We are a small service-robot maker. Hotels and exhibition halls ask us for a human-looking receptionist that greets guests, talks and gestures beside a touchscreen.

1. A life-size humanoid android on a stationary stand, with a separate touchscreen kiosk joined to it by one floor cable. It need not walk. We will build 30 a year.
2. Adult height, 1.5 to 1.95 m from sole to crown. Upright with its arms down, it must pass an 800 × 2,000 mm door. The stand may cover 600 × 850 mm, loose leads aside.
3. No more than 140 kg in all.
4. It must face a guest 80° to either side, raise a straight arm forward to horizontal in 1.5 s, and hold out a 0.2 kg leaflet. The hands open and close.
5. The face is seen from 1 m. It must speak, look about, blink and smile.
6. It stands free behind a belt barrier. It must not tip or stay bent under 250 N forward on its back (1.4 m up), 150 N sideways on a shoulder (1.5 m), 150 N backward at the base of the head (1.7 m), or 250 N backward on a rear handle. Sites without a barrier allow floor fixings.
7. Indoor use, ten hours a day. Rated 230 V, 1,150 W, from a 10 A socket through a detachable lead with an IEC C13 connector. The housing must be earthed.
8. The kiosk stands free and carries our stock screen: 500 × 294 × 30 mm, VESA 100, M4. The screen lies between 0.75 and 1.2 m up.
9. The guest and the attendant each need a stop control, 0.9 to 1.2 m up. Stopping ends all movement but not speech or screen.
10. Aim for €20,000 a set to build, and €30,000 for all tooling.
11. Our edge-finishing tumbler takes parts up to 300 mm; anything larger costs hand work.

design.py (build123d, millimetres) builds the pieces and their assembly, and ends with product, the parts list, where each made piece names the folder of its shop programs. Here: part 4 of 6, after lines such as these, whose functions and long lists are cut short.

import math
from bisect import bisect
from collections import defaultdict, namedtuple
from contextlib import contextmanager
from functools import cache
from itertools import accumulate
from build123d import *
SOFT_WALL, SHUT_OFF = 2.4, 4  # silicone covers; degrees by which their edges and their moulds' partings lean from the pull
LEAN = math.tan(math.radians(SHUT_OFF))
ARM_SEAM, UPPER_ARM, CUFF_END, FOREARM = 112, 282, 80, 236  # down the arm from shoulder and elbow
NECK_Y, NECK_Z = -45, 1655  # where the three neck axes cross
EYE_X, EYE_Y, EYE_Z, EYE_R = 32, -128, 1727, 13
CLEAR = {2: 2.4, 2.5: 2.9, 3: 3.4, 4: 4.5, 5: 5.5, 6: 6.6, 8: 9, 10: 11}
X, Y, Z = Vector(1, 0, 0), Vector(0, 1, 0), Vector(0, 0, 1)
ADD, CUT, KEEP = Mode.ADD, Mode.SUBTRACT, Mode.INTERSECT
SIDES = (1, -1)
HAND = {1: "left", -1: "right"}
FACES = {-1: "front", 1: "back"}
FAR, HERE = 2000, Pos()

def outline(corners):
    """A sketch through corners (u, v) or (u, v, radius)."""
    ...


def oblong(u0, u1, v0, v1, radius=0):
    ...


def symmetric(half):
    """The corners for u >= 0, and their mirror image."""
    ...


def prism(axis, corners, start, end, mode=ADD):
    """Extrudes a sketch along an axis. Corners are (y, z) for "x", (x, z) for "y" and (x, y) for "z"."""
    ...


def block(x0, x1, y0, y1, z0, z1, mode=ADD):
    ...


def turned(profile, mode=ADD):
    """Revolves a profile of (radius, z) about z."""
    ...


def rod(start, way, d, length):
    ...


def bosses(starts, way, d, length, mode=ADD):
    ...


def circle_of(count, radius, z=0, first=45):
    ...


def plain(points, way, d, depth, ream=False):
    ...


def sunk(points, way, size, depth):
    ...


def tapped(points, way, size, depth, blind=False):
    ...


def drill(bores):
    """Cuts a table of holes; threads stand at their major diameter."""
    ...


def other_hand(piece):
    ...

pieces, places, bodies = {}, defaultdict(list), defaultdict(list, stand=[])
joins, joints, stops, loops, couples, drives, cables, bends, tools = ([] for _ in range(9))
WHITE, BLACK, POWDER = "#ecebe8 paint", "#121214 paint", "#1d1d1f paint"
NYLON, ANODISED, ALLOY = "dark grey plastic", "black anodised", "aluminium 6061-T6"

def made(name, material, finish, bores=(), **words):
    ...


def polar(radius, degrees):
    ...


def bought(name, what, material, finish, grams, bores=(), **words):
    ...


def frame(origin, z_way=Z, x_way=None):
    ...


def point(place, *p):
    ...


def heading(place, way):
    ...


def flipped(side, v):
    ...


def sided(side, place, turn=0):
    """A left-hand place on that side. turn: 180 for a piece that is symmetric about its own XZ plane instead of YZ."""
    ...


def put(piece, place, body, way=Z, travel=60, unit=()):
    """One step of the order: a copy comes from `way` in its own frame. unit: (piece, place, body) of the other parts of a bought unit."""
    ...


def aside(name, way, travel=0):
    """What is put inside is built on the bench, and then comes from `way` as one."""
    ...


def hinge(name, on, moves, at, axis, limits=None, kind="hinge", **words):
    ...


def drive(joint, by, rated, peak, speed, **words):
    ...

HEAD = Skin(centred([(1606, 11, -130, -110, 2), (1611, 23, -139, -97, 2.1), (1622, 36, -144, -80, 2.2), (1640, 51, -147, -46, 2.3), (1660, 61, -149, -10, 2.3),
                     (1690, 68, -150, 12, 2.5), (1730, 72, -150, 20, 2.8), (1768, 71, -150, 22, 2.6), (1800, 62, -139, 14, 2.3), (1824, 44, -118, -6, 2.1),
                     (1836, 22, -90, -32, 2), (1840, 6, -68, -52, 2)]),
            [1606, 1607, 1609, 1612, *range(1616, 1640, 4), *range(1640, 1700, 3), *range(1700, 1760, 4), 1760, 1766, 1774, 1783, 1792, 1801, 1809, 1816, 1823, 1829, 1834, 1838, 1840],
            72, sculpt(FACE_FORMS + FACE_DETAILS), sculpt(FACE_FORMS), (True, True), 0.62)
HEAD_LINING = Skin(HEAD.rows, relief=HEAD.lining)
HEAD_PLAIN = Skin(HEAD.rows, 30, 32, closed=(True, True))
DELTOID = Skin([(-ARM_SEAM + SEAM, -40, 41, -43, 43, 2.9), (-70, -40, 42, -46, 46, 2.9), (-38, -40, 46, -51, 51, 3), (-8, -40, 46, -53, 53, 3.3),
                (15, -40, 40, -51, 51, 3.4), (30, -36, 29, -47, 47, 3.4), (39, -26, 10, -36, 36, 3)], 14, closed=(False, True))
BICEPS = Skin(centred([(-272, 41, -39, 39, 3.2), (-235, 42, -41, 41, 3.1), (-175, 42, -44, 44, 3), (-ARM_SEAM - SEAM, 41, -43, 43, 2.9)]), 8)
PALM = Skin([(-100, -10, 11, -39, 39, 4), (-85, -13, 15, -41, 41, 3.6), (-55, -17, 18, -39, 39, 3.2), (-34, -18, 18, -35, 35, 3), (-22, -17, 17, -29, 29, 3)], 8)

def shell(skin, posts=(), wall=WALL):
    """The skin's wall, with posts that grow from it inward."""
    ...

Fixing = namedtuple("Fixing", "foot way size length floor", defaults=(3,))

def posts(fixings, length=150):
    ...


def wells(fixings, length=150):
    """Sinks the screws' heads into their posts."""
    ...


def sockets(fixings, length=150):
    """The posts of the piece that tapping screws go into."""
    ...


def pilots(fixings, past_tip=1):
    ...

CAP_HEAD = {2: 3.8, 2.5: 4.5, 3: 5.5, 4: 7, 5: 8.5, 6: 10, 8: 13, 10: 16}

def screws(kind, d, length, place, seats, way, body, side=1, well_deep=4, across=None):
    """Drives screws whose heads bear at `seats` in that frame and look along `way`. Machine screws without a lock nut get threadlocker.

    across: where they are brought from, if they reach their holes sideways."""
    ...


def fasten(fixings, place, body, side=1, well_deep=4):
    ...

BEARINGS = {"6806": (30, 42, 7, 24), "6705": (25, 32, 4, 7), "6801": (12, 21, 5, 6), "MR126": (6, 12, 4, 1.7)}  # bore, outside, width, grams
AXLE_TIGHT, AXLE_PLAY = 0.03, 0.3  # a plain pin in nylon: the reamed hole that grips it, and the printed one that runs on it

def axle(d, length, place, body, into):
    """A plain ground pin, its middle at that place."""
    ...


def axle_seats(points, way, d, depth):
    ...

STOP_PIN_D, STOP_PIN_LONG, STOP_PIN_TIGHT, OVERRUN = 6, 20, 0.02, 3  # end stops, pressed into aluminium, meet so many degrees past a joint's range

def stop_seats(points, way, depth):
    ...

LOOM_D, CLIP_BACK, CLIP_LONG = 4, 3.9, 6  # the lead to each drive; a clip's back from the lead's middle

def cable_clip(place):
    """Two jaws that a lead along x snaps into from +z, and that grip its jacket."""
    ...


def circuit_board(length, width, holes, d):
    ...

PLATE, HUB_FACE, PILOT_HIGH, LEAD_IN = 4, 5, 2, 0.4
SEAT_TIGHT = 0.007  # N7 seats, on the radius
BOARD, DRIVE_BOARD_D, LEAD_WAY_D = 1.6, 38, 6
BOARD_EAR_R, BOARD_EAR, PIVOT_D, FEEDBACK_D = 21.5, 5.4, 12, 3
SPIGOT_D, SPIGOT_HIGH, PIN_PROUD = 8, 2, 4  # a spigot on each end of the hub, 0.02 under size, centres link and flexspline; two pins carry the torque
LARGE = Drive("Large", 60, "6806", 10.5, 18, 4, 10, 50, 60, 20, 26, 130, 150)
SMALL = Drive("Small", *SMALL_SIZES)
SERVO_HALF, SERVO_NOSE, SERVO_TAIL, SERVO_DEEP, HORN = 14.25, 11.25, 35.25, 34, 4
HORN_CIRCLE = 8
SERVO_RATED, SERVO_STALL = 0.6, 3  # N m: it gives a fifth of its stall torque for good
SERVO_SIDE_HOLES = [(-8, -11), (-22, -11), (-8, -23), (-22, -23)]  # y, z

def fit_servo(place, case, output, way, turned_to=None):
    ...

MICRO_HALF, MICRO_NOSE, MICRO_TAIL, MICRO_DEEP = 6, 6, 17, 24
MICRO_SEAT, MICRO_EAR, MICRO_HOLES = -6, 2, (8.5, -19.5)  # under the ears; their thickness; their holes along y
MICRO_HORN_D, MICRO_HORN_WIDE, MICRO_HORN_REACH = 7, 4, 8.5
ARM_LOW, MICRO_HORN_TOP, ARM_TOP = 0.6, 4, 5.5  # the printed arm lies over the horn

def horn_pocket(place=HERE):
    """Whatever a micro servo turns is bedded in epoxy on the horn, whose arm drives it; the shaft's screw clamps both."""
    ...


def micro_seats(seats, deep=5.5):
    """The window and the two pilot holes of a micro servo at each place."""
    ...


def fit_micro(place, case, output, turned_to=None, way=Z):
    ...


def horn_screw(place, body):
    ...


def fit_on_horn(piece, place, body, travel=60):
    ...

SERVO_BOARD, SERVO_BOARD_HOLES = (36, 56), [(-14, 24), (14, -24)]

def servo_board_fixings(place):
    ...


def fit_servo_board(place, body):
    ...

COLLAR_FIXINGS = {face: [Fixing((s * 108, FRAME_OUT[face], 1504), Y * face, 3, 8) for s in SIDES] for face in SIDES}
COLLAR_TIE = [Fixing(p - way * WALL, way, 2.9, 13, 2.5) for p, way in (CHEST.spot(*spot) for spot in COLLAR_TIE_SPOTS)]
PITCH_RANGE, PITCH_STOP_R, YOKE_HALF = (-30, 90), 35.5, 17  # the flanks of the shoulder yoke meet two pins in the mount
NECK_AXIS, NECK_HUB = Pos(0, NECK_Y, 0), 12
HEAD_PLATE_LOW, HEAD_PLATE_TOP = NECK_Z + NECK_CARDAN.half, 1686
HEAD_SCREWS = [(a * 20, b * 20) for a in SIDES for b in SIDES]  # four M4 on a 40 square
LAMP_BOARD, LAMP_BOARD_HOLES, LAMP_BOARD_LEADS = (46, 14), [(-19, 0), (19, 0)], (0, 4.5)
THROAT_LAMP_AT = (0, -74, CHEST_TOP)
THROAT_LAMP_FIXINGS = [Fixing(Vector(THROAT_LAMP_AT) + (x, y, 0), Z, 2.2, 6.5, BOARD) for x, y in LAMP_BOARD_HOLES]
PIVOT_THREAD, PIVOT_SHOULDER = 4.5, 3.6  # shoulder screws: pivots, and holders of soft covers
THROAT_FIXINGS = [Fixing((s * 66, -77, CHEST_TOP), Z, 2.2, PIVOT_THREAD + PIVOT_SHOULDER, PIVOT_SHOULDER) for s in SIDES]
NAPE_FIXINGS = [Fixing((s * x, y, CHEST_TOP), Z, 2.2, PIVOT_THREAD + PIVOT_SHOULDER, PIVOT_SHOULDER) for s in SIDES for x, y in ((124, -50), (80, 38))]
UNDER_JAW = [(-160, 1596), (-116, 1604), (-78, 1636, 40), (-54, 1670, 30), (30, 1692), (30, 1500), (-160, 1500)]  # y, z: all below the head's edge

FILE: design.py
@made("Lamp board", "FR4", "white plastic")
def make_lamp_board():
    return circuit_board(*LAMP_BOARD, LAMP_BOARD_HOLES, 2.7)


def fit_collar():
    for face, word in FACES.items():
        put(f"Collar {word}", HERE, "chest", Vector(0, 0.02 * face, 1), 30)
        fasten(COLLAR_FIXINGS[face], HERE, "chest")
    put("Lamp board", Pos(THROAT_LAMP_AT), "chest")
    fasten(COLLAR_TIE + THROAT_LAMP_FIXINGS, HERE, "chest")
    put("Nape", HERE, "chest", Y, 150)
    put("Throat", HERE, "chest", -Y)
    for f in NAPE_FIXINGS + THROAT_FIXINGS:
        put("Pivot screw", Pos(f.foot), "chest", Z, 30)


# ---------------------------------------------------------------- head
SKULL_FLOOR, BULKHEAD = HEAD_PLATE_TOP + 3.5, (-59, -53)
JAW_SERVO = frame((SERVO_DEEP / 2, -88, HEAD_PLATE_TOP - SERVO_HALF), X, -Z)
JAW_SERVO_SCREWS = [point(JAW_SERVO, -SERVO_HALF - 3.5, y, z) for y, z in SERVO_SIDE_HOLES]
EYES = Pos(0, EYE_Y, EYE_Z)
EYE_LEVER, EYE_SERVO_Y, CRADLE_LOW, CRADLE_TOP, LINK_THICK, PLAY = 20, 26, -7.5, -3.5, 3, 0.3
EYE_PITCH_SERVO = EYES * frame((10, 0, 0), X, Y)
EYE_PITCH_HORN = EYE_PITCH_SERVO * Rot(0, 0, -90)
EYE_YAW_SERVO = frame((0, EYE_SERVO_Y, CRADLE_TOP - MICRO_SEAT), Z, -X)
LEVER_TOP = EYE_YAW_SERVO.position.Z + ARM_TOP
LID_IN, LID_OUT, LID_END, LID_LEVER, LID_LINK = EYE_R + 0.5, EYE_R + 1.7, 47.5, 12, 59
LID_LEVER_ANGLE, LID_LINK_ANGLE = -75, 38  # from +y toward +z
LID_SERVO = EYES * frame((LID_END - ARM_TOP, *polar(LID_LINK, LID_LINK_ANGLE)), X, Z)
EYE_PIN_D, LID_PIN_D, LID_LUG = 3, 2, 3.5
EYE_SEATS = axle_seats([(s * EYE_X, 0, CRADLE_LOW) for s in SIDES], Z, EYE_PIN_D, CRADLE_TOP - CRADLE_LOW)
LID_SEATS = [b for s in SIDES for b in axle_seats([(s * (LID_END + LID_LUG), EYE_Y, EYE_Z)], -X * s, LID_PIN_D, LID_LUG - PLAY)]
SKIN_LEVER, SKIN_REACH, STUD_D, STUD_STEM, STUD_NECK, STUD_HEAD, STUD_LIP = 12, 14, 6, 3.6, 2.4, 1.6, 3
# Each skin servo turns a lever whose stud is buttoned into the skin: the stud's x and z, the way from shaft to stud, and the servo's nose.
SKIN_DRIVES = {"inner brow": (22, 1763, X, -Z), "outer brow": (46, 1763, X, -Z), "cheek": (45, 1696.5, X, X), "lip corner": (28, 1662, -X, -Z)}
FIXED_STUDS, JAW_STUDS = [(0, 1776), (0, 1696)], [(-10, 1639), (10, 1639)]  # x, z: forehead and nose; under the lower lip
FACE_FRAME_THICK, RIM_STUD_DEEP, RIM_STUD = 3, 7, dict(neck=4.5, head=7)
RIM_STUDS = [(-115, 1773), (-92, 1748), (-86, 1680), (-102, 1641)]  # y, z on each side: hairline, temple, cheek and jawline
FACE_FRAME = [(-160, 1782), (-118, 1782), (-92, 1756), (-88, 1742), (-86, 1684), (-76, 1668), (-98, 1645), (-98, 1634),  # y, z: its front edge downward, and its rear edge upward
              (-84, 1634), (-60, 1668), (-60, 1680), (-76, 1682), (-79, 1748), (-60, 1749), (-60, 1756), (-77, 1756), (-118, 1795), (-160, 1798)]
EAR_Y, EAR_Z, EAR_X, EAR_HIGH, EAR_LUG = -62, 1715, 72, 8, 61
EAR = frame((EAR_X, EAR_Y, EAR_Z), X, Z)
EAR_FIXINGS = [Fixing((x, y, BOARD), Z, 2.2, 9.5, 2) for x, y in LAMP_BOARD_HOLES]
SKULL_FIXINGS = [Fixing((s * EAR_LUG, EAR_Y + 2.5, EAR_Z + z * 11), X * s, 2.9, 13, 5) for s in SIDES for z in SIDES]  # under the ears
FACE_FRAME_FIXINGS = [Fixing((s * (EAR_LUG - 5), EAR_Y - 4, EAR_Z + up), -Y, 2.2, 9.5) for s in SIDES for up in (-20, 19)]
CROWN_FIXINGS = [Fixing((s * 22, -55, 1812), Z, 2.9, 13) for s in SIDES]
FACE_BOARDS = {s: frame((s * 24, BULKHEAD[1] + 5, 1772), Y, -X) for s in SIDES}
FACE_BOARD_FIXINGS = [f for place in FACE_BOARDS.values() for f in servo_board_fixings(place)]
FLOOR_PORT, SEAT_THICK = (34, -70), 6
MOUTH_Z, TEETH_Y, HAIRLINE_Y = 1653.5, -139, -140


def stud_at(x, z):
    return Vector(x, HEAD_LINING.y_at(x, z) + SOFT_WALL + 4, z)


def skin_servo(name, s):
    x, z, lever, nose = SKIN_DRIVES[name]
    shaft = stud_at(x, z) - lever * SKIN_LEVER + Y * SKIN_REACH
    return sided(s, frame(shaft, -Y, nose.cross(-Y))), sided(s, frame(shaft, -Y, lever.cross(-Y)))


def rim_stud_at(s, y, z):
    _, _, half, front, back, n = HEAD_PLAIN.row(z, 0)
    return Vector(s * (half * (1 - abs((2 * y - front - back) / (back - front)) ** n) ** (1 / n) - RIM_STUD_DEEP), y, z)


STUDS = ([(stud_at(s * x, z), STUD_NECK) for x, z, *_ in SKIN_DRIVES.values() for s in SIDES] + [(stud_at(*p), STUD_STEM) for p in FIXED_STUDS + JAW_STUDS])
FRAME_STUDS = [rim_stud_at(s, *p) for s in SIDES for p in RIM_STUDS]


def ball(centre, d, way=Z):
    return frame(centre, way) * Solid.make_sphere(d / 2)


def stud(centre, back=Y, play=0, neck=STUD_NECK, head=STUD_D):
    """A head with a lead-in on a neck, or with play its pocket."""
    lead_in = Solid.make_cone((head + play) / 2, (neck + play) / 2, (STUD_HEAD + play) / 2, Plane(Vector(centre), z_dir=-back))
    return lead_in.fuse(rod(centre, back, head + play, (STUD_HEAD + play) / 2), rod(centre, back, neck + play, STUD_LIP + 1))


def fixed_stud(centre, root_y):
    start = centre + Y * (STUD_LIP + 0.5)
    add([rod(start, Y, STUD_STEM + 1.4, root_y - start.Y), stud(centre, neck=STUD_STEM)])


def teeth(half, back, edge, gum):
    """An arch of teeth, slit from its biting edge."""
    prism("z", symmetric([(half, TEETH_Y, back - TEETH_Y - 0.5), (half, back), (half - 4, back), (half - 4, TEETH_Y + 4, back - TEETH_Y - 4.5)]), *sorted((edge, gum)))
    for k in range(-2, 3):
        block(7 * k - 0.4, 7 * k + 0.4, TEETH_Y, back - 3, edge, edge + math.copysign(4, gum - edge), CUT)


def seat_block(place, margin=2.5):
    tail = 3 if place.position.Z > 1750 and place is not LID_SERVO else 6  # the longer ones run on into floor or bulkhead
    return place * Solid.make_box(2 * (MICRO_HALF + margin), MICRO_HOLES[0] - MICRO_HOLES[1] + 3 + tail, SEAT_THICK, Plane((-MICRO_HALF - margin, MICRO_HOLES[1] - tail, MICRO_SEAT - SEAT_THICK)))

@made("Skull frame", "PA12", NYLON)
def make_skull_frame():
    """Floor, bulkhead and brow bar, with a seat for every face servo."""
    seats = [skin_servo(name, s)[0] for name in SKIN_DRIVES for s in SIDES] + [LID_SERVO]
    inner, outer = (skin_servo(f"{name} brow", 1)[0].position.Y - MICRO_SEAT for name in ("inner", "outer"))
    with BuildPart() as part:
        prism("z", symmetric([(6, EYE_Y - 4), (14, -120), (49, -119), (56, -90), (56, BULKHEAD[1]), (27, -45), (27, NECK_Y + 26, 5)]), HEAD_PLATE_TOP, SKULL_FLOOR)
        prism("y", symmetric([(56, HEAD_PLATE_TOP), (58, 1765), (46, 1798), (28, CROWN_FIXINGS[0].foot[2])]), *BULKHEAD)
        prism("y", symmetric([(26, 1698, 8), (26, 1740, 8), (5, 1740, 3), (5, 1788, 4)]), *BULKHEAD, CUT)
        bosses([(s * FLOOR_PORT[0], FLOOR_PORT[1], HEAD_PLATE_TOP) for s in SIDES], Z, 12, 4, CUT)
        add([seat_block(place) for place in seats])
        prism("x", [(EYE_Y - 8, HEAD_PLATE_TOP), (EYE_Y + 8, HEAD_PLATE_TOP), (EYE_Y + 8, EYE_Z + 11.5, 6), (EYE_Y - 8, EYE_Z + 11.5, 6)], -2, 4)
        block(-3, 3, inner, inner + 6, 1752, 1784)
        for s in SIDES:
            block(s * 18, s * 26, inner + 1, outer + 6, 1753, 1784)
            block(s * 41, s * 45, outer, BULKHEAD[1], 1774, 1785)
            prism("x", [(EYE_Y - 3, EYE_Z - 3, 2.5), (EYE_Y + 3, EYE_Z - 3, 2.5), (outer + 9, 1760), (outer, 1760), (EYE_Y - 3, EYE_Z + 3)], *sorted((s * (LID_END + PLAY), s * (LID_END + LID_LUG))))
            block(s * 42, s * (LID_END + LID_LUG), outer, outer + 9, 1756, 1764)
            block(s * 51, s * EAR_LUG, EAR_Y - 4, BULKHEAD[1], EAR_Z - 24, EAR_Z + 23)
        add(sockets(CROWN_FIXINGS, 12) + sockets(FACE_BOARD_FIXINGS, 9))
        for x, z in FIXED_STUDS:
            fixed_stud(stud_at(x, z), (inner if z > EYE_Z else EYE_Y - 8) + 1)
        block(-4, 4, -137, EYE_Y - 3, MOUTH_Z + 6, SKULL_FLOOR)
        teeth(17, -131, MOUTH_Z - 1, MOUTH_Z + 9)
        micro_seats(seats + [EYE_PITCH_SERVO], SEAT_THICK)
        pilots(CROWN_FIXINGS + FACE_BOARD_FIXINGS + SKULL_FIXINGS + FACE_FRAME_FIXINGS)
        drill(LID_SEATS)
        drill(sunk(JAW_SERVO_SCREWS, -Z, 2.5, 3.5) + plain([(x, NECK_Y + y, SKULL_FLOOR) for x, y in HEAD_SCREWS], -Z, CLEAR[4], 3.5))
    return part.part


@bought("Pivot screw", f"thread-forming shoulder screw 2.2 x {PIVOT_THREAD}, shoulder 3 x {PIVOT_SHOULDER}", "stainless steel", "steel", 0.5, threads=[{"male": True, "d": 2.2, "pitch": -0.8, "from": [0, 0, 0], "to": [0, 0, -PIVOT_THREAD]}])
def make_pivot_screw():
    with BuildPart() as part:
        turned([(0, -PIVOT_THREAD), (1.1, -PIVOT_THREAD), (1.1, 0), (1.5, 0), (1.5, PIVOT_SHOULDER), (2.5, PIVOT_SHOULDER), (2.5, PIVOT_SHOULDER + 1.4), (0, PIVOT_SHOULDER + 1.4)])
    return part.part


def servo_arm(length):
    prism("z", symmetric([(5.2, -4.8, 4.6), (3, length + 3, 2.9)]), ARM_LOW, ARM_TOP)


def crank(length):
    with BuildPart() as part:
        servo_arm(length)
        horn_pocket()
        bosses([(0, length, 0)], Z, 1.7, ARM_TOP, CUT)
    return part.part


@made("Eye crank", "PA12", "white plastic")
def make_eye_crank():
    return crank(EYE_LEVER)


@made("Lid crank", "PA12", "white plastic")
def make_lid_crank():
    return crank(LID_LEVER)


@made("Skin lever", "PA12", "white plastic")
def make_skin_lever():
    with BuildPart() as part:
        servo_arm(SKIN_LEVER)
        bosses([(0, SKIN_LEVER, 1)], Z, STUD_STEM, SKIN_REACH - STUD_LIP - 1.5)
        add(stud((0, SKIN_LEVER, SKIN_REACH), -Z))
        horn_pocket()
    return part.part


@made("Eye cradle", "PA12", NYLON)
def make_eye_cradle():
    with BuildPart() as part:
        prism("z", symmetric([(EYE_X - 3.5, 14, 2), (EYE_X - 3.5, -3.5, 3.4), (EYE_X + 3.5, -3.5, 3.4), (EYE_X + 3.5, 21, 5), (9, 21, 2), (9, EYE_SERVO_Y + 23, 3)]), CRADLE_LOW, CRADLE_TOP)
        prism("x", [(-5, CRADLE_LOW, 3), (18, CRADLE_LOW), (18, CRADLE_TOP), (8, 5, 4), (-5, 5, 4.8)], 10 + ARM_LOW, 10 + ARM_TOP)
        horn_pocket(EYES.inverse() * EYE_PITCH_HORN)
        micro_seats([EYE_YAW_SERVO])
        drill(EYE_SEATS)
    return part.part


IRIS_R, IRIS_SEAT = 5.8, 10


@made("Eyeball", "PA12", WHITE)
def make_eyeball():
    with BuildPart() as part:
        add(ball((0, 0, 0), 2 * EYE_R, Y))
        block(-20, 20, 5, 20, -20, 20, CUT)
        prism("z", [(-20, 12), (-20, -1), (-5, -4.5), (5, -4.5), (20, -1), (20, 12)], CRADLE_LOW - PLAY, CRADLE_TOP + PLAY, CUT)
        prism("z", [(-3, 0), (3, 0), (3, EYE_LEVER + 3, 2.9), (-3, EYE_LEVER + 3, 2.9)], LEVER_TOP - 5, LEVER_TOP)
        bosses([(0, 0, -20)], Z, EYE_PIN_D + AXLE_PLAY, 40, CUT)
        bosses([(0, EYE_LEVER, 0)], Z, 1.7, 20, CUT)
        bosses([(0, -IRIS_SEAT, 0)], -Y, 2 * IRIS_R + 0.1, 5, CUT)
    return part.part


@bought("Iris lens", "acrylic iris cabochon 11.6", "acrylic", "#2c3138 plastic", 0.3)
def make_iris_lens():
    with BuildPart() as part:
        add(ball((0, 0, 0), 2 * EYE_R, Y))
        bosses([(0, -IRIS_SEAT, 0)], -Y, 2 * IRIS_R, 5, KEEP)
    return part.part


EYE_LINK_PINS = [(EYE_X, EYE_LEVER), (-EYE_X, EYE_LEVER), (0, EYE_SERVO_Y + EYE_LEVER)]


@made("Eye link", "aluminium 5052-H32", "aluminium")
def make_eye_link():
    with BuildPart() as part:
        prism("z", symmetric([(EYE_X + 4, EYE_LEVER - 4, 3.9), (EYE_X + 4, EYE_LEVER + 4, 3.9), (28, EYE_LEVER + 4), (14, EYE_SERVO_Y + EYE_LEVER + 4, 4)]), 0, LINK_THICK)
        prism("z", oblong(-15, 15, EYE_SERVO_Y - 4, EYE_SERVO_Y + 12, 3), 0, LINK_THICK, CUT)
        bosses(EYE_LINK_PINS, Z, 3.25, LINK_THICK, CUT)
    return part.part


@made("Lid link", "aluminium 5052-H32", "aluminium")
def make_lid_link():
    with BuildPart() as part:
        prism("z", oblong(-4, LID_LINK + 4, -4, 4, 3.9), 0, LINK_THICK)
        bosses([(0, 0), (LID_LINK, 0)], Z, 3.25, LINK_THICK, CUT)
    return part.part


@made("Eyelids", "PA12", WHITE)
def make_eyelids():
    """Both upper lids on one bow."""
    with BuildPart() as lid:
        add(ball((EYE_X, 0, 0), 2 * LID_OUT, X))
        prism("x", [(0, 0), polar(30, 158), polar(30, 95)], 0, 60, KEEP)
        prism("x", [polar(LID_IN + 0.3, 95), polar(LID_IN + 0.3, 115), polar(LID_OUT + 1.6, 115), polar(LID_OUT + 1.6, 95)], 0, EYE_X)
        bosses([(LID_END, 0, 0)], -X, 8, 4)
    with BuildPart() as part:
        add(lid.part)
        mirror(about=Plane.YZ)
        with BuildSketch(Plane.YZ.offset(LID_END)):
            with Locations(polar(LID_LEVER / 2, LID_LEVER_ANGLE)):
                SlotCenterToCenter(LID_LEVER, 6, rotation=LID_LEVER_ANGLE)
        extrude(amount=-PIVOT_THREAD)
        add([ball((s * EYE_X, 0, 0), 2 * LID_IN, X) for s in SIDES], mode=CUT)
        bosses([(-EYE_X, 0, 0)], X, 7, 2 * EYE_X, CUT)
        bosses([(-60, 0, 0)], X, LID_PIN_D + AXLE_PLAY, 120, CUT)
        bosses([(LID_END, *polar(LID_LEVER, LID_LEVER_ANGLE))], -X, 1.7, 5, CUT)
    return part.part


JAW_ARM = 3
JAW_SCREWS = {s: [point(JAW_SERVO, p.X, p.Y, -SERVO_DEEP / 2 + s * (SERVO_DEEP / 2 + HORN + JAW_ARM)) for p in circle_of(4, HORN_CIRCLE)] for s in SIDES}


@made("Jaw", "PA12", "white plastic")
def make_jaw():
    """Two arms from the servo's horns, the chin and the lower teeth. Two studs draw the lower lip down, by 7 mm at 8 degrees."""
    y, z, inside = JAW_SERVO.position.Y, JAW_SERVO.position.Z, SERVO_DEEP / 2 + HORN
    with BuildPart() as part:
        for s in SIDES:
            prism("x", [(y + 10, z + 10, 8), (y - 10, z + 10, 8), (y - 12, z - 18), (-124, 1640), (-124, 1626), (-108, 1626, 6), (y + 10, z - 14, 8)], *sorted((s * inside, s * (inside + JAW_ARM))))
        teeth(inside + JAW_ARM, -121, 1648, 1626)
        prism("z", symmetric([(15, -136, 12), (15, -120)]), 1617, 1627)
        block(-18, 18, TEETH_Y + 4.5, -128, 1634, 1643)
        for centre in (stud_at(*p) for p in JAW_STUDS):
            bosses([centre], Y, STUD_D + 4.6, STUD_LIP + 0.5, CUT)
            fixed_stud(centre, -129)
        for s in SIDES:
            drill(plain(JAW_SCREWS[s], -X * s, CLEAR[2], JAW_ARM))
    return part.part


def ear_outline(grow):
    return [(EAR_Y - 9 - grow, EAR_Z - 29 - grow, 7 + grow), (EAR_Y + 9 + grow, EAR_Z - 29 - grow, 7 + grow), (EAR_Y + 14 + grow, EAR_Z + 29 + grow, 8 + grow), (EAR_Y - 12 - grow, EAR_Z + 29 + grow, 8 + grow)]


def hairline_dip(gap):
    dip = Pos(0, HAIRLINE_Y, 0) * (Plane.XZ * outline(symmetric([(0, 1788 + gap, 25), (34, 1803 + gap), (34, 1830)])))
    extrude(dip, amount=40, dir=Y.rotate(Axis.X, -SHUT_OFF), both=True, mode=CUT)


def ear_notch(grow):
    """The face skin's edge round the ear; it widens toward the back, for the mould's shut-off"""
    low, _, _, high = ear_outline(grow)
    return [(y, z + math.copysign(LEAN, z - EAR_Z) * (y - EAR_Y), radius) for y, z, radius in (low, (0, low[1], 0), (0, high[1], 0), high)]


@cache
def face_zone(gap):
    """All of the head that the face skin covers: in front of the ears and under the hairline, which dips in the middle."""
    with BuildPart() as zone:
        prism("x", [(-200, 1590), (-54 + gap, 1590), (-54 + gap, 1756.5 + gap, 5), (-77, 1758 + gap, 10), (-118, 1797 + gap, 30), (-200, 1802 + gap)], -100, 100)
        prism("x", ear_notch(3.5 - gap), -100, 100, CUT)
        hairline_dip(gap)
        if not gap:
            prism("x", UNDER_JAW, -100, 100, CUT)
    return zone.part


def crown_zone(gap):
    return [(-140, 1826 - gap), (-112, 1809 - gap, 30), (-70, 1771 - gap, 20), (60, 1764 - gap), (60, 1860), (-140, 1860)]


@cache
def face_openings():
    with BuildPart() as tool:
        for s in SIDES:
            x = s * EYE_X
            prism("y", [(x - 15, EYE_Z - 1, 1), (x, EYE_Z - 8, 20), (x + 15, EYE_Z - 1, 1), (x, EYE_Z + 10.5, 15)], -180, EYE_Y)
        prism("y", [(-27, MOUTH_Z + 2.5, 0.4), (0, MOUTH_Z - 4, 70), (27, MOUTH_Z + 2.5, 0.4)], -180, -120)
    return tool.part


@cache
def face_room():
    """The room behind the face skin, with the sockets for its studs."""
    with BuildPart() as room:
        add(HEAD.body(SOFT_WALL))
        add([rod(p + Y * STUD_LIP, -Y, STUD_D + 4, 20) for p, _ in STUDS] + [rod(p + Y * STUD_LIP, -Y, STUD_D + 6, 7) for p in FRAME_STUDS], mode=CUT)
        add([stud(p, Y, 0.1, neck) for p, neck in STUDS] + [stud(p, Y, 0.1, **RIM_STUD) for p in FRAME_STUDS])
        add([ball((s * EYE_X, EYE_Y, EYE_Z), 2 * LID_OUT + 0.8, Z) for s in SIDES])
    return room.part


@made("Face skin", "silicone", "#eeece6 silicone")
def make_face_skin():
    with BuildPart() as part:
        add(HEAD.body())
        add(face_room(), mode=CUT)
        add(face_zone(0), mode=KEEP)
        add(face_openings(), mode=CUT)
    return part.part


@made("Face frame", "PA12", "white plastic")
def make_face_frame():
    """A bow under the skin's rim, from jawline to jawline over the forehead, with eight studs that the rim is buttoned to. The chin goes with the jaw."""
    with BuildPart() as band:
        add(HEAD_PLAIN.body(SOFT_WALL + 0.3))
        add(HEAD_PLAIN.body(SOFT_WALL + 0.3 + FACE_FRAME_THICK), mode=CUT)
        prism("x", FACE_FRAME, 0, 100, KEEP)
        hairline_dip(-1)
    with BuildPart() as lugs:
        for p in FRAME_STUDS[:len(RIM_STUDS)]:
            block(p.X - 3, 80, p.Y + STUD_LIP + 0.5, p.Y + 11, p.Z - 3, p.Z + 3)
        cheek = FRAME_STUDS[2]
        block(cheek.X - 2, 80, cheek.Y + STUD_LIP + 0.5, cheek.Y + 9, cheek.Z - 8, cheek.Z + 12)  # a rib past the ear
        for x, y, z in (f.foot for f in FACE_FRAME_FIXINGS[:2]):
            prism("z", [(x - 3.5, y), (EAR_LUG - 0.4, y), (EAR_LUG - 0.4, y - 13), (80, y - 13), (80, y - 18), (x + 2.4, y - 18), (x + 2.4, y - 3), (x - 3.5, y - 3)], z - 4, z + 4)
        add(HEAD_PLAIN.body(SOFT_WALL + 1.5), mode=KEEP)
    with BuildPart() as part:
        add([band.part, lugs.part])
        for p in FRAME_STUDS[:len(RIM_STUDS)]:
            bosses([p + Y * (STUD_LIP + 0.5)], -Y, STUD_D + 6.6, 12, CUT)
            add(stud(p, **RIM_STUD))
        mirror(about=Plane.YZ)
        bosses([f.foot for f in FACE_FRAME_FIXINGS], -Y, 2.7, 3, CUT)
    return part.part


@made("Skull", "PA12", BLACK)
def make_skull():
    """The back of the head, the ears' seats and the dark band over the brow."""
    with BuildPart() as part:
        shell(HEAD_PLAIN)
        add(face_zone(0.4), mode=CUT)
        prism("x", crown_zone(0), -100, 100, CUT)
        prism("x", UNDER_JAW, -100, 100, CUT)
        for s in SIDES:
            prism("x", ear_outline(2.5), *sorted((s * EAR_LUG, s * EAR_X)))
            prism("x", ear_outline(2), *sorted((s * EAR_X, s * 90)), CUT)
            bosses([(s * EAR_X, EAR_Y, EAR_Z + z) for z, _ in LAMP_BOARD_HOLES], -X * s, 1.7, 7, CUT)
        wells(SKULL_FIXINGS)
        bosses([(-100, EAR_Y - 5.5, EAR_Z)], X, 8, 200, CUT)
    return part.part


@made("Crown", "PA12", "#8c8d96 paint")
def make_crown():
    with BuildPart() as part:
        shell(HEAD_PLAIN, posts(CROWN_FIXINGS))
        prism("x", crown_zone(-0.5), -100, 100, KEEP)
        wells(CROWN_FIXINGS)
    return part.part


@made("Ear left", "PA12", "#2f55d4 plastic")
def make_ear_left():
    """Dyed blue and thin enough to glow; screwed through its lamp board to the skull."""
    fixings = [f._replace(foot=point(EAR, f.foot), way=X) for f in EAR_FIXINGS]
    with BuildPart() as part:
        prism("x", ear_outline(0), EAR_X, EAR_X + EAR_HIGH)
        fillet(part.faces().sort_by(Axis.X)[-1].edges(), 3)
        prism("x", ear_outline(-1.5), EAR_X, EAR_X + EAR_HIGH - 2.2, CUT)
        bosses([f.foot for f in fixings], X, 7, EAR_HIGH - BOARD - 1)
        prism("x", oblong(EAR_Y - 2, EAR_Y + 2, EAR_Z - 12, EAR_Z + 12, 1.9), EAR_X + EAR_HIGH - 0.8, 90, CUT)
        wells(fixings)
    return part.part


@made("Ear right", "PA12", "#2f55d4 plastic")
def make_ear_right():
    return other_hand(make_ear_left())


def pivot_screw(place, body):
    put("Pivot screw", place, body, Z, 8)


def fit_eyes():
    pitch = fit_micro(EYE_PITCH_SERVO, "head", "eye cradle", EYE_PITCH_HORN, [Z * 20, X * -60])
    with aside("eye cradle", [X * 4, Y * 12.5, X * 120]):
        cradle = put("Eye cradle", EYES, "eye cradle")
        joins.append([put("Micro servo horn", EYE_PITCH_HORN, "eye cradle", [Z * -6, Y * -30]), cradle, "glue"])
        yaw = fit_micro(EYES * EYE_YAW_SERVO, "eye cradle", "eye crank")
        fit_on_horn("Eye crank", EYES * EYE_YAW_SERVO * Rot(0, 0, 180), "eye crank")
    horn_screw(EYE_PITCH_SERVO, "eye cradle")
    hinge("eye pitch", "head", "eye cradle", EYES.position, X, [-20, 20])
    hinge("eye yaw", "eye cradle", "eye crank", (EYES * EYE_YAW_SERVO).position, Z, [-30, 30])
    drive("eye pitch", pitch, 0.2, 0.4, 300)
    drive("eye yaw", yaw, 0.2, 0.4, 300)
    for s in SIDES:
        centre = EYES * Pos(s * EYE_X, 0, 0)
        put("Eyeball", centre, f"{HAND[s]} eye", -Y)
        joins.append([put("Iris lens", centre, f"{HAND[s]} eye", -Y), bodies[f"{HAND[s]} eye"][0], "glue"])
        axle(EYE_PIN_D, 20, centre * Pos(0, 0, -1), "eye cradle", cradle)
        hinge(f"{HAND[s]} eye", "eye cradle", f"{HAND[s]} eye", centre.position, Z)
        loops.append({"between": ["eye link", f"{HAND[s]} eye"], "at": list(point(centre, 0, EYE_LEVER, LEVER_TOP + 2)), "axis": [0, 0, 1]})
    put("Eye link", EYES * Pos(0, 0, LEVER_TOP + PLAY), "eye link", Z, 4)
    for (x, y), body in zip(EYE_LINK_PINS, ("left eye", "right eye", "eye crank")):
        pivot_screw(EYES * Pos(x, y, LEVER_TOP), body)
    hinge("eye link", "eye crank", "eye link", point(EYES, *EYE_LINK_PINS[2], LEVER_TOP + 2), Z)


def fit_lids(skull_frame):
    put("Eyelids", EYES, "lids", -Y)
    for s in SIDES:
        axle(LID_PIN_D, 6, EYES * frame((s * (LID_END + 1), 0, 0), X * s), "head", skull_frame)
    lever = Vector(0, *polar(LID_LEVER, LID_LEVER_ANGLE))
    arm = frame(LID_SERVO.position, X, lever.cross(X))
    servo = fit_micro(LID_SERVO, "head", "lid crank", arm)
    fit_on_horn("Lid crank", arm, "lid crank", 8)
    front, rear = point(EYES, LID_END, 0, 0) + lever, point(arm, 0, LID_LEVER, ARM_TOP)
    put("Lid link", frame(front + X * PLAY, X, rear - front), "lid link")
    pivot_screw(frame(front, X), "lids")
    pivot_screw(frame(rear, X), "lid crank")
    hinge("blink", "head", "lid crank", LID_SERVO.position, X, [-5, 38])
    hinge("lids", "head", "lids", EYES.position, X)
    hinge("lid link", "lid crank", "lid link", rear + X * 2, X)
    loops.append({"between": ["lid link", "lids"], "at": list(front + X * 2), "axis": [1, 0, 0]})
    drive("blink", servo, 0.3, 0.4, 300)


def fit_head():
    with aside("jaw", Z, 90):
        skull_frame = put("Skull frame", HERE, "head")
        drive("jaw", fit_servo(JAW_SERVO, "head", "jaw", X), SERVO_RATED, SERVO_STALL, 200)
        screws("Sunk", 2.5, 8, HERE, JAW_SERVO_SCREWS, Z, "head")
        jaw = put("Jaw", HERE, "jaw", -Z)
        for s in SIDES:
            screws("Cap", 2, 6, HERE, JAW_SCREWS[s], X * s, "jaw")
    screws("Button", 4, 10, NECK_AXIS, [(x, y, SKULL_FLOOR) for x, y in HEAD_SCREWS], Z, "head")
    hinge("jaw", "head", "jaw", JAW_SERVO.position, X, [0, 20])
    fit_eyes()
    fit_lids(skull_frame)
    for name in SKIN_DRIVES:
        for s in SIDES:
            joint, (seat, lever) = f"{HAND[s]} {name}", skin_servo(name, s)
            drive(joint, fit_micro(seat, "head", joint, lever), 0.3, 0.4, 300)
            fit_on_horn("Skin lever", lever, joint)
            hinge(joint, "head", joint, lever.position, heading(lever, Y).cross(Z), [-20, 20])  # 8 mm at the skin
    for place in FACE_BOARDS.values():
        fit_servo_board(place, "head")
    put("Skull", HERE, "head", (Y + Z).normalized(), 240)
    fasten(SKULL_FIXINGS, HERE, "head", well_deep=8)
    face_frame = put("Face frame", HERE, "head", -Y, 110)
    fasten(FACE_FRAME_FIXINGS, HERE, "head")
    for s in SIDES:
        put("Lamp board", sided(s, EAR), "head")
        put(f"Ear {HAND[s]}", HERE, "head", X * s)
        fasten(EAR_FIXINGS, EAR, "head", s)
    put("Crown", HERE, "head")
    fasten(CROWN_FIXINGS, HERE, "head")
    skin = put("Face skin", HERE, "head", -Y, 130)
    joins.extend([skin, holder, "snap"] for holder in (skull_frame, face_frame))  # it is buttoned to the levers' and the jaw's studs too, and stretches with them
    bends.append([skin, jaw])


# ---------------------------------------------------------------- arms, drawn for the left side
# Shoulder frame: origin where pitch and roll axes cross.
YOKE_FACE, YOKE_BASE, YOKE_CHEEK = -48, 8, 5
ROLL_FACE = -29
CHEEK_Y = ROLL_FACE - HUB_FACE - YOKE_CHEEK
DISC = 3
TWIST_FACE, MOUNT_HALF, TWIST_MOUNT_TOP = -106, 28, -88
ARM_RIB_X, ARM_RIB_DEEP = 20, 12
COIL_ROOM, COIL_R, LOOM_BEND = 28, 20, 14  # between twist mount and crosshead the arm's lead winds loosely round the crosshead's neck
COIL_PORT, COIL_PORT_D, COIL_MOUTH = (-19, 26), 10, 8.6  # open to the back, so that the lead is laid in with its plugs on; its grommet then locks it
TRAY_R, TRAY_FLOOR, TRAY_RIM, TRAY_SCREW_X = 34.5, 2.5, 16, 24
CROSSHEAD_TOP, CROSSHEAD_THICK, CROSSHEAD_HALF, CROSSHEAD_SEAT = TWIST_FACE - HUB_FACE - COIL_ROOM, 11, 18, TWIST_FACE - HUB_FACE - 19
TRAY_CLIP = Vector(0, -CROSSHEAD_HALF - 0.3 - CLIP_BACK, CROSSHEAD_TOP + TRAY_FLOOR + LOOM_D / 2 - LOOM_BEND - CLIP_LONG / 2)
TWIST_RANGE, TWIST_STOP_Z = 90, TWIST_FACE - HUB_FACE - 5  # a pin in the crosshead's neck, above the coil, meets two lugs under the twist mount
TWIST_LUG, TWIST_LUG_HIGH = (18.5, 27, STOP_PIN_D / 2, STOP_PIN_D / 2 + 6), 8  # along the pin and beside it
FORK_HALF = 31  # inside the elbow plates
PITCH_DRIVE = frame((YOKE_FACE - HUB_FACE, 0, 0), X, Y)
ROLL_DRIVE = frame((0, ROLL_FACE, 0), -Y, X)
TWIST_DRIVE = frame((0, 0, TWIST_FACE), -Z, X)
ARM_PLATE_SCREWS = [(s * 22, ROLL_FACE - PLATE, z) for s in SIDES for z in (TWIST_FACE + 2, TWIST_MOUNT_TOP - 5)]
ELBOW_PLATE_SCREWS = [(y, CROSSHEAD_TOP - CROSSHEAD_THICK / 2) for y in (-11, 11)]
BICEPS_SCREWS = [(y, -192) for y in (-13, 13)]
DELTOID_FIXINGS = [Fixing((0, ROLL_FACE - PLATE, -66), -Y, 3, 12, 8), Fixing((0, 32, TWIST_FACE + 3), Y, 3, 8)]
BICEPS_FIXINGS = {s: [Fixing((s * (FORK_HALF + PLATE), y, z), X * s, 3, 8, 4) for y, z in BICEPS_SCREWS] for s in SIDES}
PANEL_X, PANEL_SEAM, ELBOW_WINDOW, ELBOW_LUGS = -27, 3, -203, (44, 71)
# Elbow frame: origin on the elbow axis.
ELBOW_FACE = HUB_FACE - FORK_HALF
ELBOW_DRIVE = frame((ELBOW_FACE, 0, 0), -X, Y)  # its plug points up the arm in the middle of the elbow's range
TWIST_SERVO = frame((0, 0, -66), -Z, X)
BRACKET_LOW, HORN_FACE, FOREARM_FLANGE = -62, TWIST_SERVO.position.Z - HORN, 5.5
SNAP_RING, SNAP_GROOVE, SNAP_GROOVE_D = 1.5, 1.6, 43.2  # SB 42, between the forearm's two bearings
FOREARM_HUB = 2 * BEARINGS["6806"][2] + SNAP_RING
COLLAR_LOW, FOREARM_CIRCLE, DOG_HOLE = HORN_FACE + 2 - FOREARM_HUB, 10.5, CAP_HEAD[2] + 0.1
SNAP_Z = COLLAR_LOW + FOREARM_HUB / 2
FOREARM_TOP = COLLAR_LOW - 0.5
COLLAR_SCREWS, WRIST_CHEEK = [(-24, s * 15) for s in SIDES], 5.75
TWIST_SERVO_SCREWS = [point(TWIST_SERVO, ELBOW_FACE - PLATE, y, z) for y, z in SERVO_SIDE_HOLES]
CUFF_SCREW_Y = 9
CUFF_FIXINGS = [Fixing((ELBOW_FACE - PLATE, s * CUFF_SCREW_Y, z), -X, 3, 16, 9) for s in SIDES for z in (-31, -49)]
WRIST_SERVO = frame((0, -SERVO_DEEP / 2, -FOREARM), -Y, -X)
WRIST_SERVO_SCREWS = {s: [point(WRIST_SERVO, -s * (SERVO_HALF + WRIST_CHEEK), y, z) for y, z in SERVO_SIDE_HOLES] for s in SIDES}
BED = 5
DIGITS = ("thumb", "index", "middle", "ring", "little")
FINGER_SERVOS = [frame((MICRO_SEAT - BED / 2, way * 5.5, z), -X, Z * way) for way, z in ((-1, -116), (-1, -146), (1, -161), (1, -131), (1, -101))]
HAND_BOARD = frame((21.5, 0, -131), X, Y)
HAND_BOARD_BOSSES = [Fixing(point(HAND_BOARD, s * x, y, 0), X, 2.2, 9.5, BOARD) for x, y in SERVO_BOARD_HOLES for s in SIDES]
PULLEY_R, TENDON_R, TENDON_D, ELASTIC_D, KNOT_Z = 7.5, 5.6, 0.6, 1.2, -14  # braided polyethylene line and elastic cord
GROOVE_Z, LINER_D, LINER_SEAT, LINER_END, LEDGE_LOW, LEDGE_TOP = 6, 2, 5, 12, -178, -170  # etched PTFE liners, bonded into a ledge in the forearm and into the palm
TENDON_X, LINER_Y = MICRO_SEAT - BED / 2 - GROOVE_Z, (-16.5, -13, 13, 16.5, 20)
FOREARM_FIXINGS = {s: [Fixing((s * BED / 2, -s * 24, -118), X * s, 2.9, 13), Fixing((s * 10, 0, -177), X * s, 2.2, 9.5)] for s in SIDES}
# Wrist frame: origin on the wrist axis, palm toward -x, thumb toward -y.
FORK_SHEET, FORK_BEND, FORK_WIDE, PALM_TOP = 2, 2, 10, PALM.rows[-1][0]
FORK_INSIDE = SERVO_DEEP / 2 + HORN
LINER_LANES = ((-1.1, -26.5), (1.1, -26.5), (2.2, 26.5), (0, 26.5), (-2.2, 26.5))  # the liners cross the wrist on its axis, beside the fork, so that it doesn't work the fingers
LINER_PORT_Y = 24.6
FORK_FIXINGS = [Fixing((0, y, PALM_TOP), Z, 2.9, 9.5, FORK_SHEET) for y in (-10, 10)]
KNUCKLE_Z, FINGER_PITCH = -106, 19
KNUCKLES = [(0, (k - 1.5) * FINGER_PITCH, KNUCKLE_Z) for k in range(4)]
THUMB_ROOT, THUMB_OUT, THUMB_CURL = (-27, -22, -41), 52, 45
BONES = {"Thumb bone": 44, "Finger bone": 35, "Middle finger bone": 40, "Little finger bone": 26}  # from pin to pin
DIGIT_BONES = ("Thumb bone", "Finger bone", "Middle finger bone", "Finger bone", "Little finger bone")
TONGUE, PIN_D, PIN_LONG, SLOT_FLOOR = 8, 3, 16, 8  # the floor of a bone's slot, from its pin
DRUM_R, DRUM_WIDE = 4.3, 1  # to the middle of the coupling cord, on each side of a tongue
CORD_Y, THUMB_STRAIGHT = (TONGUE - DRUM_WIDE) / 2, 90 - THUMB_OUT - THUMB_CURL
HAND_FIXINGS = [Fixing((0.7, y, z), X, 2.2, 9.5) for y in (-24, 24) for z in (-56, -76)]
THUMB_PAD = [(-60, -27), (-8, -27, 4), (-8, -87, 14), (-60, -87)]

YOKE_BORES = (sunk([point(PITCH_DRIVE, p) for p in LARGE.hub_holes(HUB_FACE + YOKE_BASE)], -X, 4, YOKE_BASE)
              + plain([point(ROLL_DRIVE, p) for p in LARGE.hub_holes(HUB_FACE)], -Y, CLEAR[4], YOKE_CHEEK)
              + LARGE.locating(PITCH_DRIVE, YOKE_BASE) + LARGE.locating(ROLL_DRIVE, YOKE_CHEEK))


@made("Shoulder yoke", "aluminium 7075-T6", ANODISED)
def make_shoulder_yoke():
    with BuildPart() as part:
        prism("y", [(YOKE_FACE, -YOKE_HALF, 2), (YOKE_HALF, -YOKE_HALF, YOKE_HALF), (YOKE_HALF, YOKE_HALF, YOKE_HALF), (YOKE_FACE, YOKE_HALF, 2)], CHEEK_Y, CHEEK_Y + YOKE_CHEEK)
        prism("y", oblong(YOKE_FACE, YOKE_FACE + YOKE_BASE, -YOKE_HALF, YOKE_HALF, 2), CHEEK_Y + YOKE_CHEEK, 15)
        drill(YOKE_BORES)
    return part.part


DISC_BORES = sunk(LARGE.hub_holes(DISC), -Z, 4, DISC)


@made("Shoulder disc", ALLOY, "aluminium")
def make_shoulder_disc():
    with BuildPart() as part:
        with BuildSketch():
            Circle(YOKE_HALF)
            Circle(2.5, mode=CUT)
        extrude(amount=DISC)
        drill(DISC_BORES)
    return part.part


ARM_PLATE_BORES = (sunk(LARGE.mounts(PLATE), -Z, 3, PLATE) + sunk([(x, z, PLATE) for x, _, z in ARM_PLATE_SCREWS], -Z, 4, PLATE)
                   + tapped([(0, DELTOID_FIXINGS[0].foot[2], PLATE)], -Z, 3, PLATE))


@made("Arm plate", "aluminium 7075-T6", ANODISED, ARM_PLATE_BORES)
def make_arm_plate():
    """A channel that hangs the twist drive under the roll drive"""
    with BuildPart() as part:
        prism("z", symmetric([(MOUNT_HALF, TWIST_FACE - PLATE, 2), (LARGE.r + 4.5, -20, 40), (LARGE.r - 1, LARGE.r + 1, LARGE.r - 1)]), 0, PLATE)
        for s in SIDES:
            rib = [(ARM_RIB_X, TWIST_MOUNT_TOP + 0.3), (MOUNT_HALF, TWIST_MOUNT_TOP + 0.3), (MOUNT_HALF, -14), (ARM_RIB_X, -24)]
            prism("z", [(s * x, y, 1) for x, y in rib], -ARM_RIB_DEEP, 0)
        bosses([(0, 0, 0)], Z, 2 * LARGE.pilot_r, PLATE, CUT)
        drill(ARM_PLATE_BORES)
    return part.part


TWIST_MOUNT_BORES = (sunk([point(TWIST_DRIVE, p) for p in SMALL.mounts(PLATE)], Z, 3, PLATE) + tapped([(x, ROLL_FACE, z) for x, _, z in ARM_PLATE_SCREWS], Y, 4, 9.5, True)
                     + tapped([DELTOID_FIXINGS[1].foot], -Y, 3, 7))


@made("Twist mount", ALLOY, ANODISED, TWIST_MOUNT_BORES)
def make_twist_mount():
    low = TWIST_FACE - PLATE
    with BuildPart() as part:
        prism("z", symmetric([(MOUNT_HALF, ROLL_FACE, 2), (MOUNT_HALF, 32, 3)]), low, TWIST_MOUNT_TOP)
        with BuildSketch(Plane.XY.offset(low)):  # a port for either arm
            with Locations(*[flipped(s, COIL_PORT) for s in SIDES]):
                Circle(COIL_PORT_D / 2)
                Rectangle(COIL_MOUTH, COIL_PORT_D, align=(Align.CENTER, Align.MIN))
        extrude(amount=TWIST_MOUNT_TOP - low, mode=CUT)
        bosses([(0, 0, TWIST_FACE)], Z, 2 * SMALL.r + 1, TWIST_MOUNT_TOP - TWIST_FACE, CUT)
        bosses([(0, 0, low)], Z, 2 * SMALL.pilot_r, PLATE, CUT)
        lug = [Vector(u, v).rotate(Axis.Z, TWIST_RANGE + OVERRUN - 90) for u, v, _ in oblong(*TWIST_LUG)]
        for s in SIDES:
            prism("z", [(s * p.X, p.Y, 1) for p in lug], low - TWIST_LUG_HIGH, low)
        drill(TWIST_MOUNT_BORES)
    return part.part


TRAY_SCREWS = [(s * TRAY_SCREW_X, 0, CROSSHEAD_TOP + TRAY_FLOOR) for s in SIDES]
CROSSHEAD_FACE = CROSSHEAD_TOP + COIL_ROOM

CROSSHEAD_BORES = (plain(SMALL.hub_holes(CROSSHEAD_FACE), -Z, CLEAR[3], CROSSHEAD_FACE - CROSSHEAD_SEAT) + plain(SMALL.pin_holes(CROSSHEAD_FACE), -Z, SMALL.hub_screw, CROSSHEAD_FACE - CROSSHEAD_SEAT)
                   + plain([(0, 0, CROSSHEAD_FACE)], -Z, SPIGOT_D, CROSSHEAD_FACE - CROSSHEAD_SEAT, True) + tapped([(x, y, CROSSHEAD_TOP - CROSSHEAD_THICK) for x, y, _ in TRAY_SCREWS], Z, 3, CROSSHEAD_THICK)
                   + [b for s in SIDES for b in tapped([(s * FORK_HALF, y, z) for y, z in ELBOW_PLATE_SCREWS], -X * s, 4, 9.5, True)]
                   + stop_seats([(0, -SMALL.hub_r, TWIST_STOP_Z)], Y, SMALL.hub_r - SPIGOT_D / 4))


@made("Crosshead", ALLOY, ANODISED, CROSSHEAD_BORES)
def make_crosshead():
    with BuildPart() as part:
        prism("z", oblong(-FORK_HALF, FORK_HALF, -CROSSHEAD_HALF, CROSSHEAD_HALF, 2), CROSSHEAD_TOP - CROSSHEAD_THICK, CROSSHEAD_TOP)
        bosses([(0, 0, CROSSHEAD_TOP)], Z, 2 * SMALL.hub_r, COIL_ROOM)
        bosses([(0, 0, CROSSHEAD_SEAT)], -Z, 2 * SMALL.hub_circle + CAP_HEAD[3] + 0.5, COIL_ROOM, CUT)
        drill(CROSSHEAD_BORES)
    return part.part


@made("Loom tray", "PA12", "black plastic")
def make_loom_tray():
    """Carries the coil of the arm's lead and keeps it off the crosshead's corners and the shells. The lead leaves by an open slot into a clip"""
    floor, y = CROSSHEAD_TOP + TRAY_FLOOR, TRAY_CLIP.Y
    with BuildPart() as part:
        turned([(SMALL.hub_r + 0.3, CROSSHEAD_TOP), (TRAY_R, CROSSHEAD_TOP), (TRAY_R, floor + TRAY_RIM, 0.7), (TRAY_R - 1.5, floor + TRAY_RIM, 0.7), (TRAY_R - 1.5, floor, 2), (SMALL.hub_r + 0.3, floor)])
        prism("z", symmetric([(2.5, -40), (2.5, y - 3.5, 2), (LOOM_BEND, y - 3.5, 3), (LOOM_BEND, y + 2.4, 2), (0, y + 2.4)]), CROSSHEAD_TOP, floor + TRAY_RIM, CUT)
        prism("y", symmetric([(3.8, TRAY_CLIP.Z), (12, CROSSHEAD_TOP)]), y + 2.4, y + CLIP_BACK)
        cable_clip(frame(TRAY_CLIP, -Y, Z))
        drill(sunk(TRAY_SCREWS, -Z, 3, TRAY_FLOOR))
    return part.part


ELBOW_PLATE_BORES = (sunk([(y, z + UPPER_ARM, PLATE) for y, z in ELBOW_PLATE_SCREWS], -Z, 4, PLATE) + tapped([(y, z + UPPER_ARM, PLATE) for y, z in BICEPS_SCREWS], -Z, 3, PLATE)
                     + plain([(s * 13.5, z, PLATE) for s in SIDES for z in (30, 46, 62)] + [(s * 18, ELBOW_LUGS[1], PLATE) for s in SIDES], -Z, 2.5, PLATE))
ELBOW_BORES = {"hub": ELBOW_PLATE_BORES + sunk(SMALL.hub_holes(PLATE), -Z, 3, PLATE) + SMALL.locating(Pos(0, 0, -HUB_FACE), PLATE),
               "pivot": ELBOW_PLATE_BORES + plain([(0, 0, PLATE)], -Z, PIVOT_D, PLATE, True)}
for end in ELBOW_BORES:
    made(f"Elbow {end} plate", "aluminium 7075-T6", "aluminium", ELBOW_PLATE_BORES)


@cache
def make_elbow_plate(end):
    """The bright windowed plate on each side of the elbow, with two lugs on each edge."""
    lugs = [(y, z + up, 2.5) for z in ELBOW_LUGS for y, up in ((19, -6.5), (22.5, -3), (22.5, 3), (19, 6.5))]
    with BuildPart() as part:
        prism("z", symmetric([(15, -15, 14), (19, 30, 20), *lugs, (19, CROSSHEAD_TOP + UPPER_ARM, 2)]), 0, PLATE)
        for low, high in ((24, 68), (102, 126)):
            prism("z", oblong(-8, 8, low, high, 3), 0, PLATE, CUT)
        drill(ELBOW_BORES[end])
    return part.part


FOREARM_BRACKET_BORES = (sunk([point(ELBOW_DRIVE, p) for p in SMALL.mounts(PLATE)], X, 3, PLATE) + sunk(TWIST_SERVO_SCREWS, X, 2.5, PLATE - ELBOW_FACE - SERVO_HALF)
                         + tapped([f.foot for f in CUFF_FIXINGS[::2]], X, 3, PLATE) + tapped([f.foot for f in CUFF_FIXINGS[1::2]], X, 3, 8, True))
FOREARM_BRACKET_BORES += [b._replace(at=Vector(b.at.X, -b.at.Y, b.at.Z)) for b in FOREARM_BRACKET_BORES[4:8]]
FOREARM_BRACKET_BORES += tapped([(x, y, BRACKET_LOW) for x, y in COLLAR_SCREWS], Z, 4, 10, True)


@made("Forearm bracket", ALLOY, ANODISED, FOREARM_BRACKET_BORES)
def make_forearm_bracket():
    """One piece for both arms, so drilled for the servo either way round"""
    with BuildPart() as part:
        prism("x", symmetric([(SMALL.r + 2, BRACKET_LOW, 3), (SMALL.r + 2, SMALL.r + 2, SMALL.r + 2)]), ELBOW_FACE - PLATE, ELBOW_FACE)
        prism("x", oblong(-SMALL.r - 2, SMALL.r + 2, BRACKET_LOW, -35, 3), ELBOW_FACE, -SERVO_HALF)
        bosses([(ELBOW_FACE, 0, 0)], -X, 2 * SMALL.pilot_r, PLATE, CUT)
        drill(FOREARM_BRACKET_BORES)
    return part.part


FOREARM_COLLAR_BORES = sunk([(x, y, COLLAR_LOW) for x, y in COLLAR_SCREWS], Z, 4, BRACKET_LOW - COLLAR_LOW)


def plain_collar():
    """The collar before its groove is cut; one bore runs right through."""
    back = ELBOW_FACE - PLATE + 0.5
    with BuildPart() as part:
        prism("z", [(back, -24, 7), (24, -24, 23), (24, 24, 23), (back, 24, 7)], COLLAR_LOW, BRACKET_LOW)
        block(-SERVO_HALF - 2, 30, -30, 30, COLLAR_LOW + FOREARM_HUB, BRACKET_LOW, CUT)
        bosses([(0, 0, COLLAR_LOW)], Z, BEARINGS["6806"][1] - 2 * SEAT_TIGHT, BRACKET_LOW - COLLAR_LOW, CUT)
        drill(FOREARM_COLLAR_BORES)
    return part.part


@made("Forearm collar", ALLOY, ANODISED)
def make_forearm_collar():
    """Holds the two bearings that the forearm turns in, pressed from each end against a snap ring; they take its bending, pull and push"""
    with BuildPart() as part:
        add(plain_collar())
        bosses([(0, 0, SNAP_Z - SNAP_GROOVE / 2)], Z, SNAP_GROOVE_D, SNAP_GROOVE, CUT)
    return part.part


@bought("Snap ring", "internal snap ring SB 42, a circlip without lugs", "spring steel", "blackened steel", 3.3, flexible=True)
def make_snap_ring():
    with BuildPart() as part:
        turned(oblong(SNAP_GROOVE_D / 2 - 2.3, SNAP_GROOVE_D / 2, -SNAP_RING / 2, SNAP_RING / 2))
        block(0, SNAP_GROOVE_D, -3, 3, -SNAP_RING, SNAP_RING, CUT)
    return part.part


HUB_CUP = HORN_FACE - 0.3 - COLLAR_LOW
FOREARM_HUB_BORES = plain(circle_of(4, HORN_CIRCLE, 0, 0), Z, DOG_HOLE, HUB_CUP) + tapped(circle_of(4, FOREARM_CIRCLE), Z, 4, 8, True)


@made("Forearm hub", ALLOY, "aluminium", FOREARM_HUB_BORES)
def make_forearm_hub():
    """Hangs by its flange on the upper bearing. It stands clear of the servo's horn, whose four screw heads only turn it"""
    r, bore, c, top = BEARINGS["6806"][0] / 2 - 0.015, SPIGOT_D / 2, LEAD_IN, FOREARM_HUB + 1.5
    with BuildPart() as part:
        turned([(bore + c, 0), (r - c, 0), (r, c), (r, FOREARM_HUB), (r + 1.2, FOREARM_HUB), (r + 1.2, top), (11, top), (11, HUB_CUP), (bore, HUB_CUP), (bore, c)])
        drill(FOREARM_HUB_BORES)
    return part.part


@made("Forearm frame left", "PA12", NYLON)
def make_forearm_frame_left():
    """Hub flange, a ribbed bed for the five finger servos, a ledge for their liners, and a fork that holds the wrist servo by both sides"""
    bed_end, spigot = -FOREARM + SERVO_TAIL + 1, SPIGOT_D / 2 - 0.1
    with BuildPart() as part:
        prism("x", symmetric([(15, bed_end), (21, -172), (29, -130), (29, -94), (18, FOREARM_TOP)]), -BED / 2, BED / 2)
        bosses([(0, 0, FOREARM_TOP)], -Z, 40, FOREARM_FLANGE)
        turned([(0, FOREARM_TOP), (16.5, FOREARM_TOP), (16.5, COLLAR_LOW), (spigot, COLLAR_LOW), (spigot, COLLAR_LOW + 3.5), (spigot - 0.5, COLLAR_LOW + 4), (0, COLLAR_LOW + 4)])
        for s in SIDES:
            prism("y", [(0, FOREARM_TOP - 1), (10, FOREARM_TOP - 1), (SERVO_HALF + 3.5, -96), (SERVO_HALF + 3.5, bed_end), (0, bed_end)], *sorted((s * 12.5, s * 17)))
            block(TENDON_X - 2.5, 0, s * 8, s * 22.5, LEDGE_LOW, LEDGE_TOP)
        outer = SERVO_HALF + WRIST_CHEEK
        prism("x", symmetric([(13, -FOREARM + 3), (13, -216, 20), (17, bed_end), (17, bed_end + 14)]), SERVO_HALF, outer)
        prism("y", [(0, bed_end), (-SERVO_HALF, bed_end, 2), (-SERVO_HALF, -FOREARM + 4), (-SERVO_HALF - 0.6, -FOREARM + 3), (-outer, -FOREARM + 3), (-outer, bed_end + 12, 8), (0, bed_end + 18)], -11.5, 11.5)
        for d, depth in ((1.6, LEDGE_TOP - LEDGE_LOW), (LINER_D + 0.3, LINER_SEAT)):
            bosses([(TENDON_X, y, LEDGE_LOW) for y in LINER_Y], Z, d, depth, CUT)
        for s in SIDES:
            add(sockets(FOREARM_FIXINGS[s], 12))
            pilots(FOREARM_FIXINGS[s])
        add(sockets(HAND_BOARD_BOSSES, 10))
        pilots(HAND_BOARD_BOSSES)
        micro_seats(FINGER_SERVOS)
        for p in circle_of(4, FOREARM_CIRCLE, LEDGE_TOP):  # ways for the driver of the flange's screws
            bosses([p], -Z, 8 if p.X > 0 else 5.5, LEDGE_TOP - bed_end, CUT)
        bosses(circle_of(4, HORN_CIRCLE, COLLAR_LOW, 0), Z, DOG_HOLE - 0.2, 3)  # pegs key the flange to the hub
        drill(plain(circle_of(4, FOREARM_CIRCLE, COLLAR_LOW), -Z, CLEAR[4], COLLAR_LOW - FOREARM_TOP + FOREARM_FLANGE))
        drill([b for s in SIDES for b in sunk(WRIST_SERVO_SCREWS[s], -X * s, 2.5, WRIST_CHEEK)])
    return part.part


@made("Tendon pulley", "PA12", "white plastic")
def make_tendon_pulley():
    groove, rim, top = PULLEY_R - TENDON_D / 2, PULLEY_R + 1, GROOVE_Z + 2.5
    with BuildPart() as part:
        turned([(0, 1.5), (rim, 1.5), (rim, GROOVE_Z - 1.4), (groove, GROOVE_Z - 0.9), (groove, GROOVE_Z + 0.9), (rim, GROOVE_Z + 1.4), (rim, top), (0, top)])
        horn_pocket()
        block(-MICRO_HORN_WIDE / 2 - 0.1, MICRO_HORN_WIDE / 2 + 0.1, 0, rim, 0, MICRO_HORN_TOP, CUT)
        bosses([(4.7, 0, GROOVE_Z - 1.2)], Z, 2.6, 4, CUT)  # the tendon's knot, and its way to the groove
        bosses([(4.7, 0, GROOVE_Z)], X, 1.5, 5, CUT)
    return part.part


@made("Shoulder cap left", "PA12", WHITE)
def make_shoulder_cap_left():
    with BuildPart() as part:
        shell(DELTOID, posts(DELTOID_FIXINGS))
        prism("y", [(-60, -130), (-27, -130), (-27, -14, 8), (12, 23, 10), (20, 60), (-60, 60)], -70, 70, CUT)
        wells(DELTOID_FIXINGS)
    return part.part


def elbow_openings():
    prism("x", [(-60, -227), (-24, -227, 14), (22, -262, 20), (30, -280), (-60, -280)], -60, 60, CUT)
    prism("x", oblong(-21, 21, -290, ELBOW_WINDOW, 5), -60, 0, CUT)


@made("Upper arm shell left", "PA12", WHITE)
def make_upper_arm_shell_left():
    with BuildPart() as part:
        shell(BICEPS, posts(BICEPS_FIXINGS[1]))
        block(-60, PANEL_X + PANEL_SEAM, -60, 60, -300, 0, CUT)
        elbow_openings()
        wells(BICEPS_FIXINGS[1])
        bosses([(-20, 30, -232)], Y, 2.5, 20, CUT)
    return part.part


@made("Upper arm panel", "PA12", WHITE)
def make_upper_arm_panel():
    with BuildPart() as part:
        shell(BICEPS, posts(BICEPS_FIXINGS[-1]))
        block(-60, PANEL_X, -60, 60, ELBOW_WINDOW, 0, KEEP)
        prism("x", oblong(-27, 27, -132, -100, 3), -60, 0, CUT)
        bosses([(-30, 0, -160)], -X, 2.5, 20, CUT)
        wells(BICEPS_FIXINGS[-1])
    return part.part
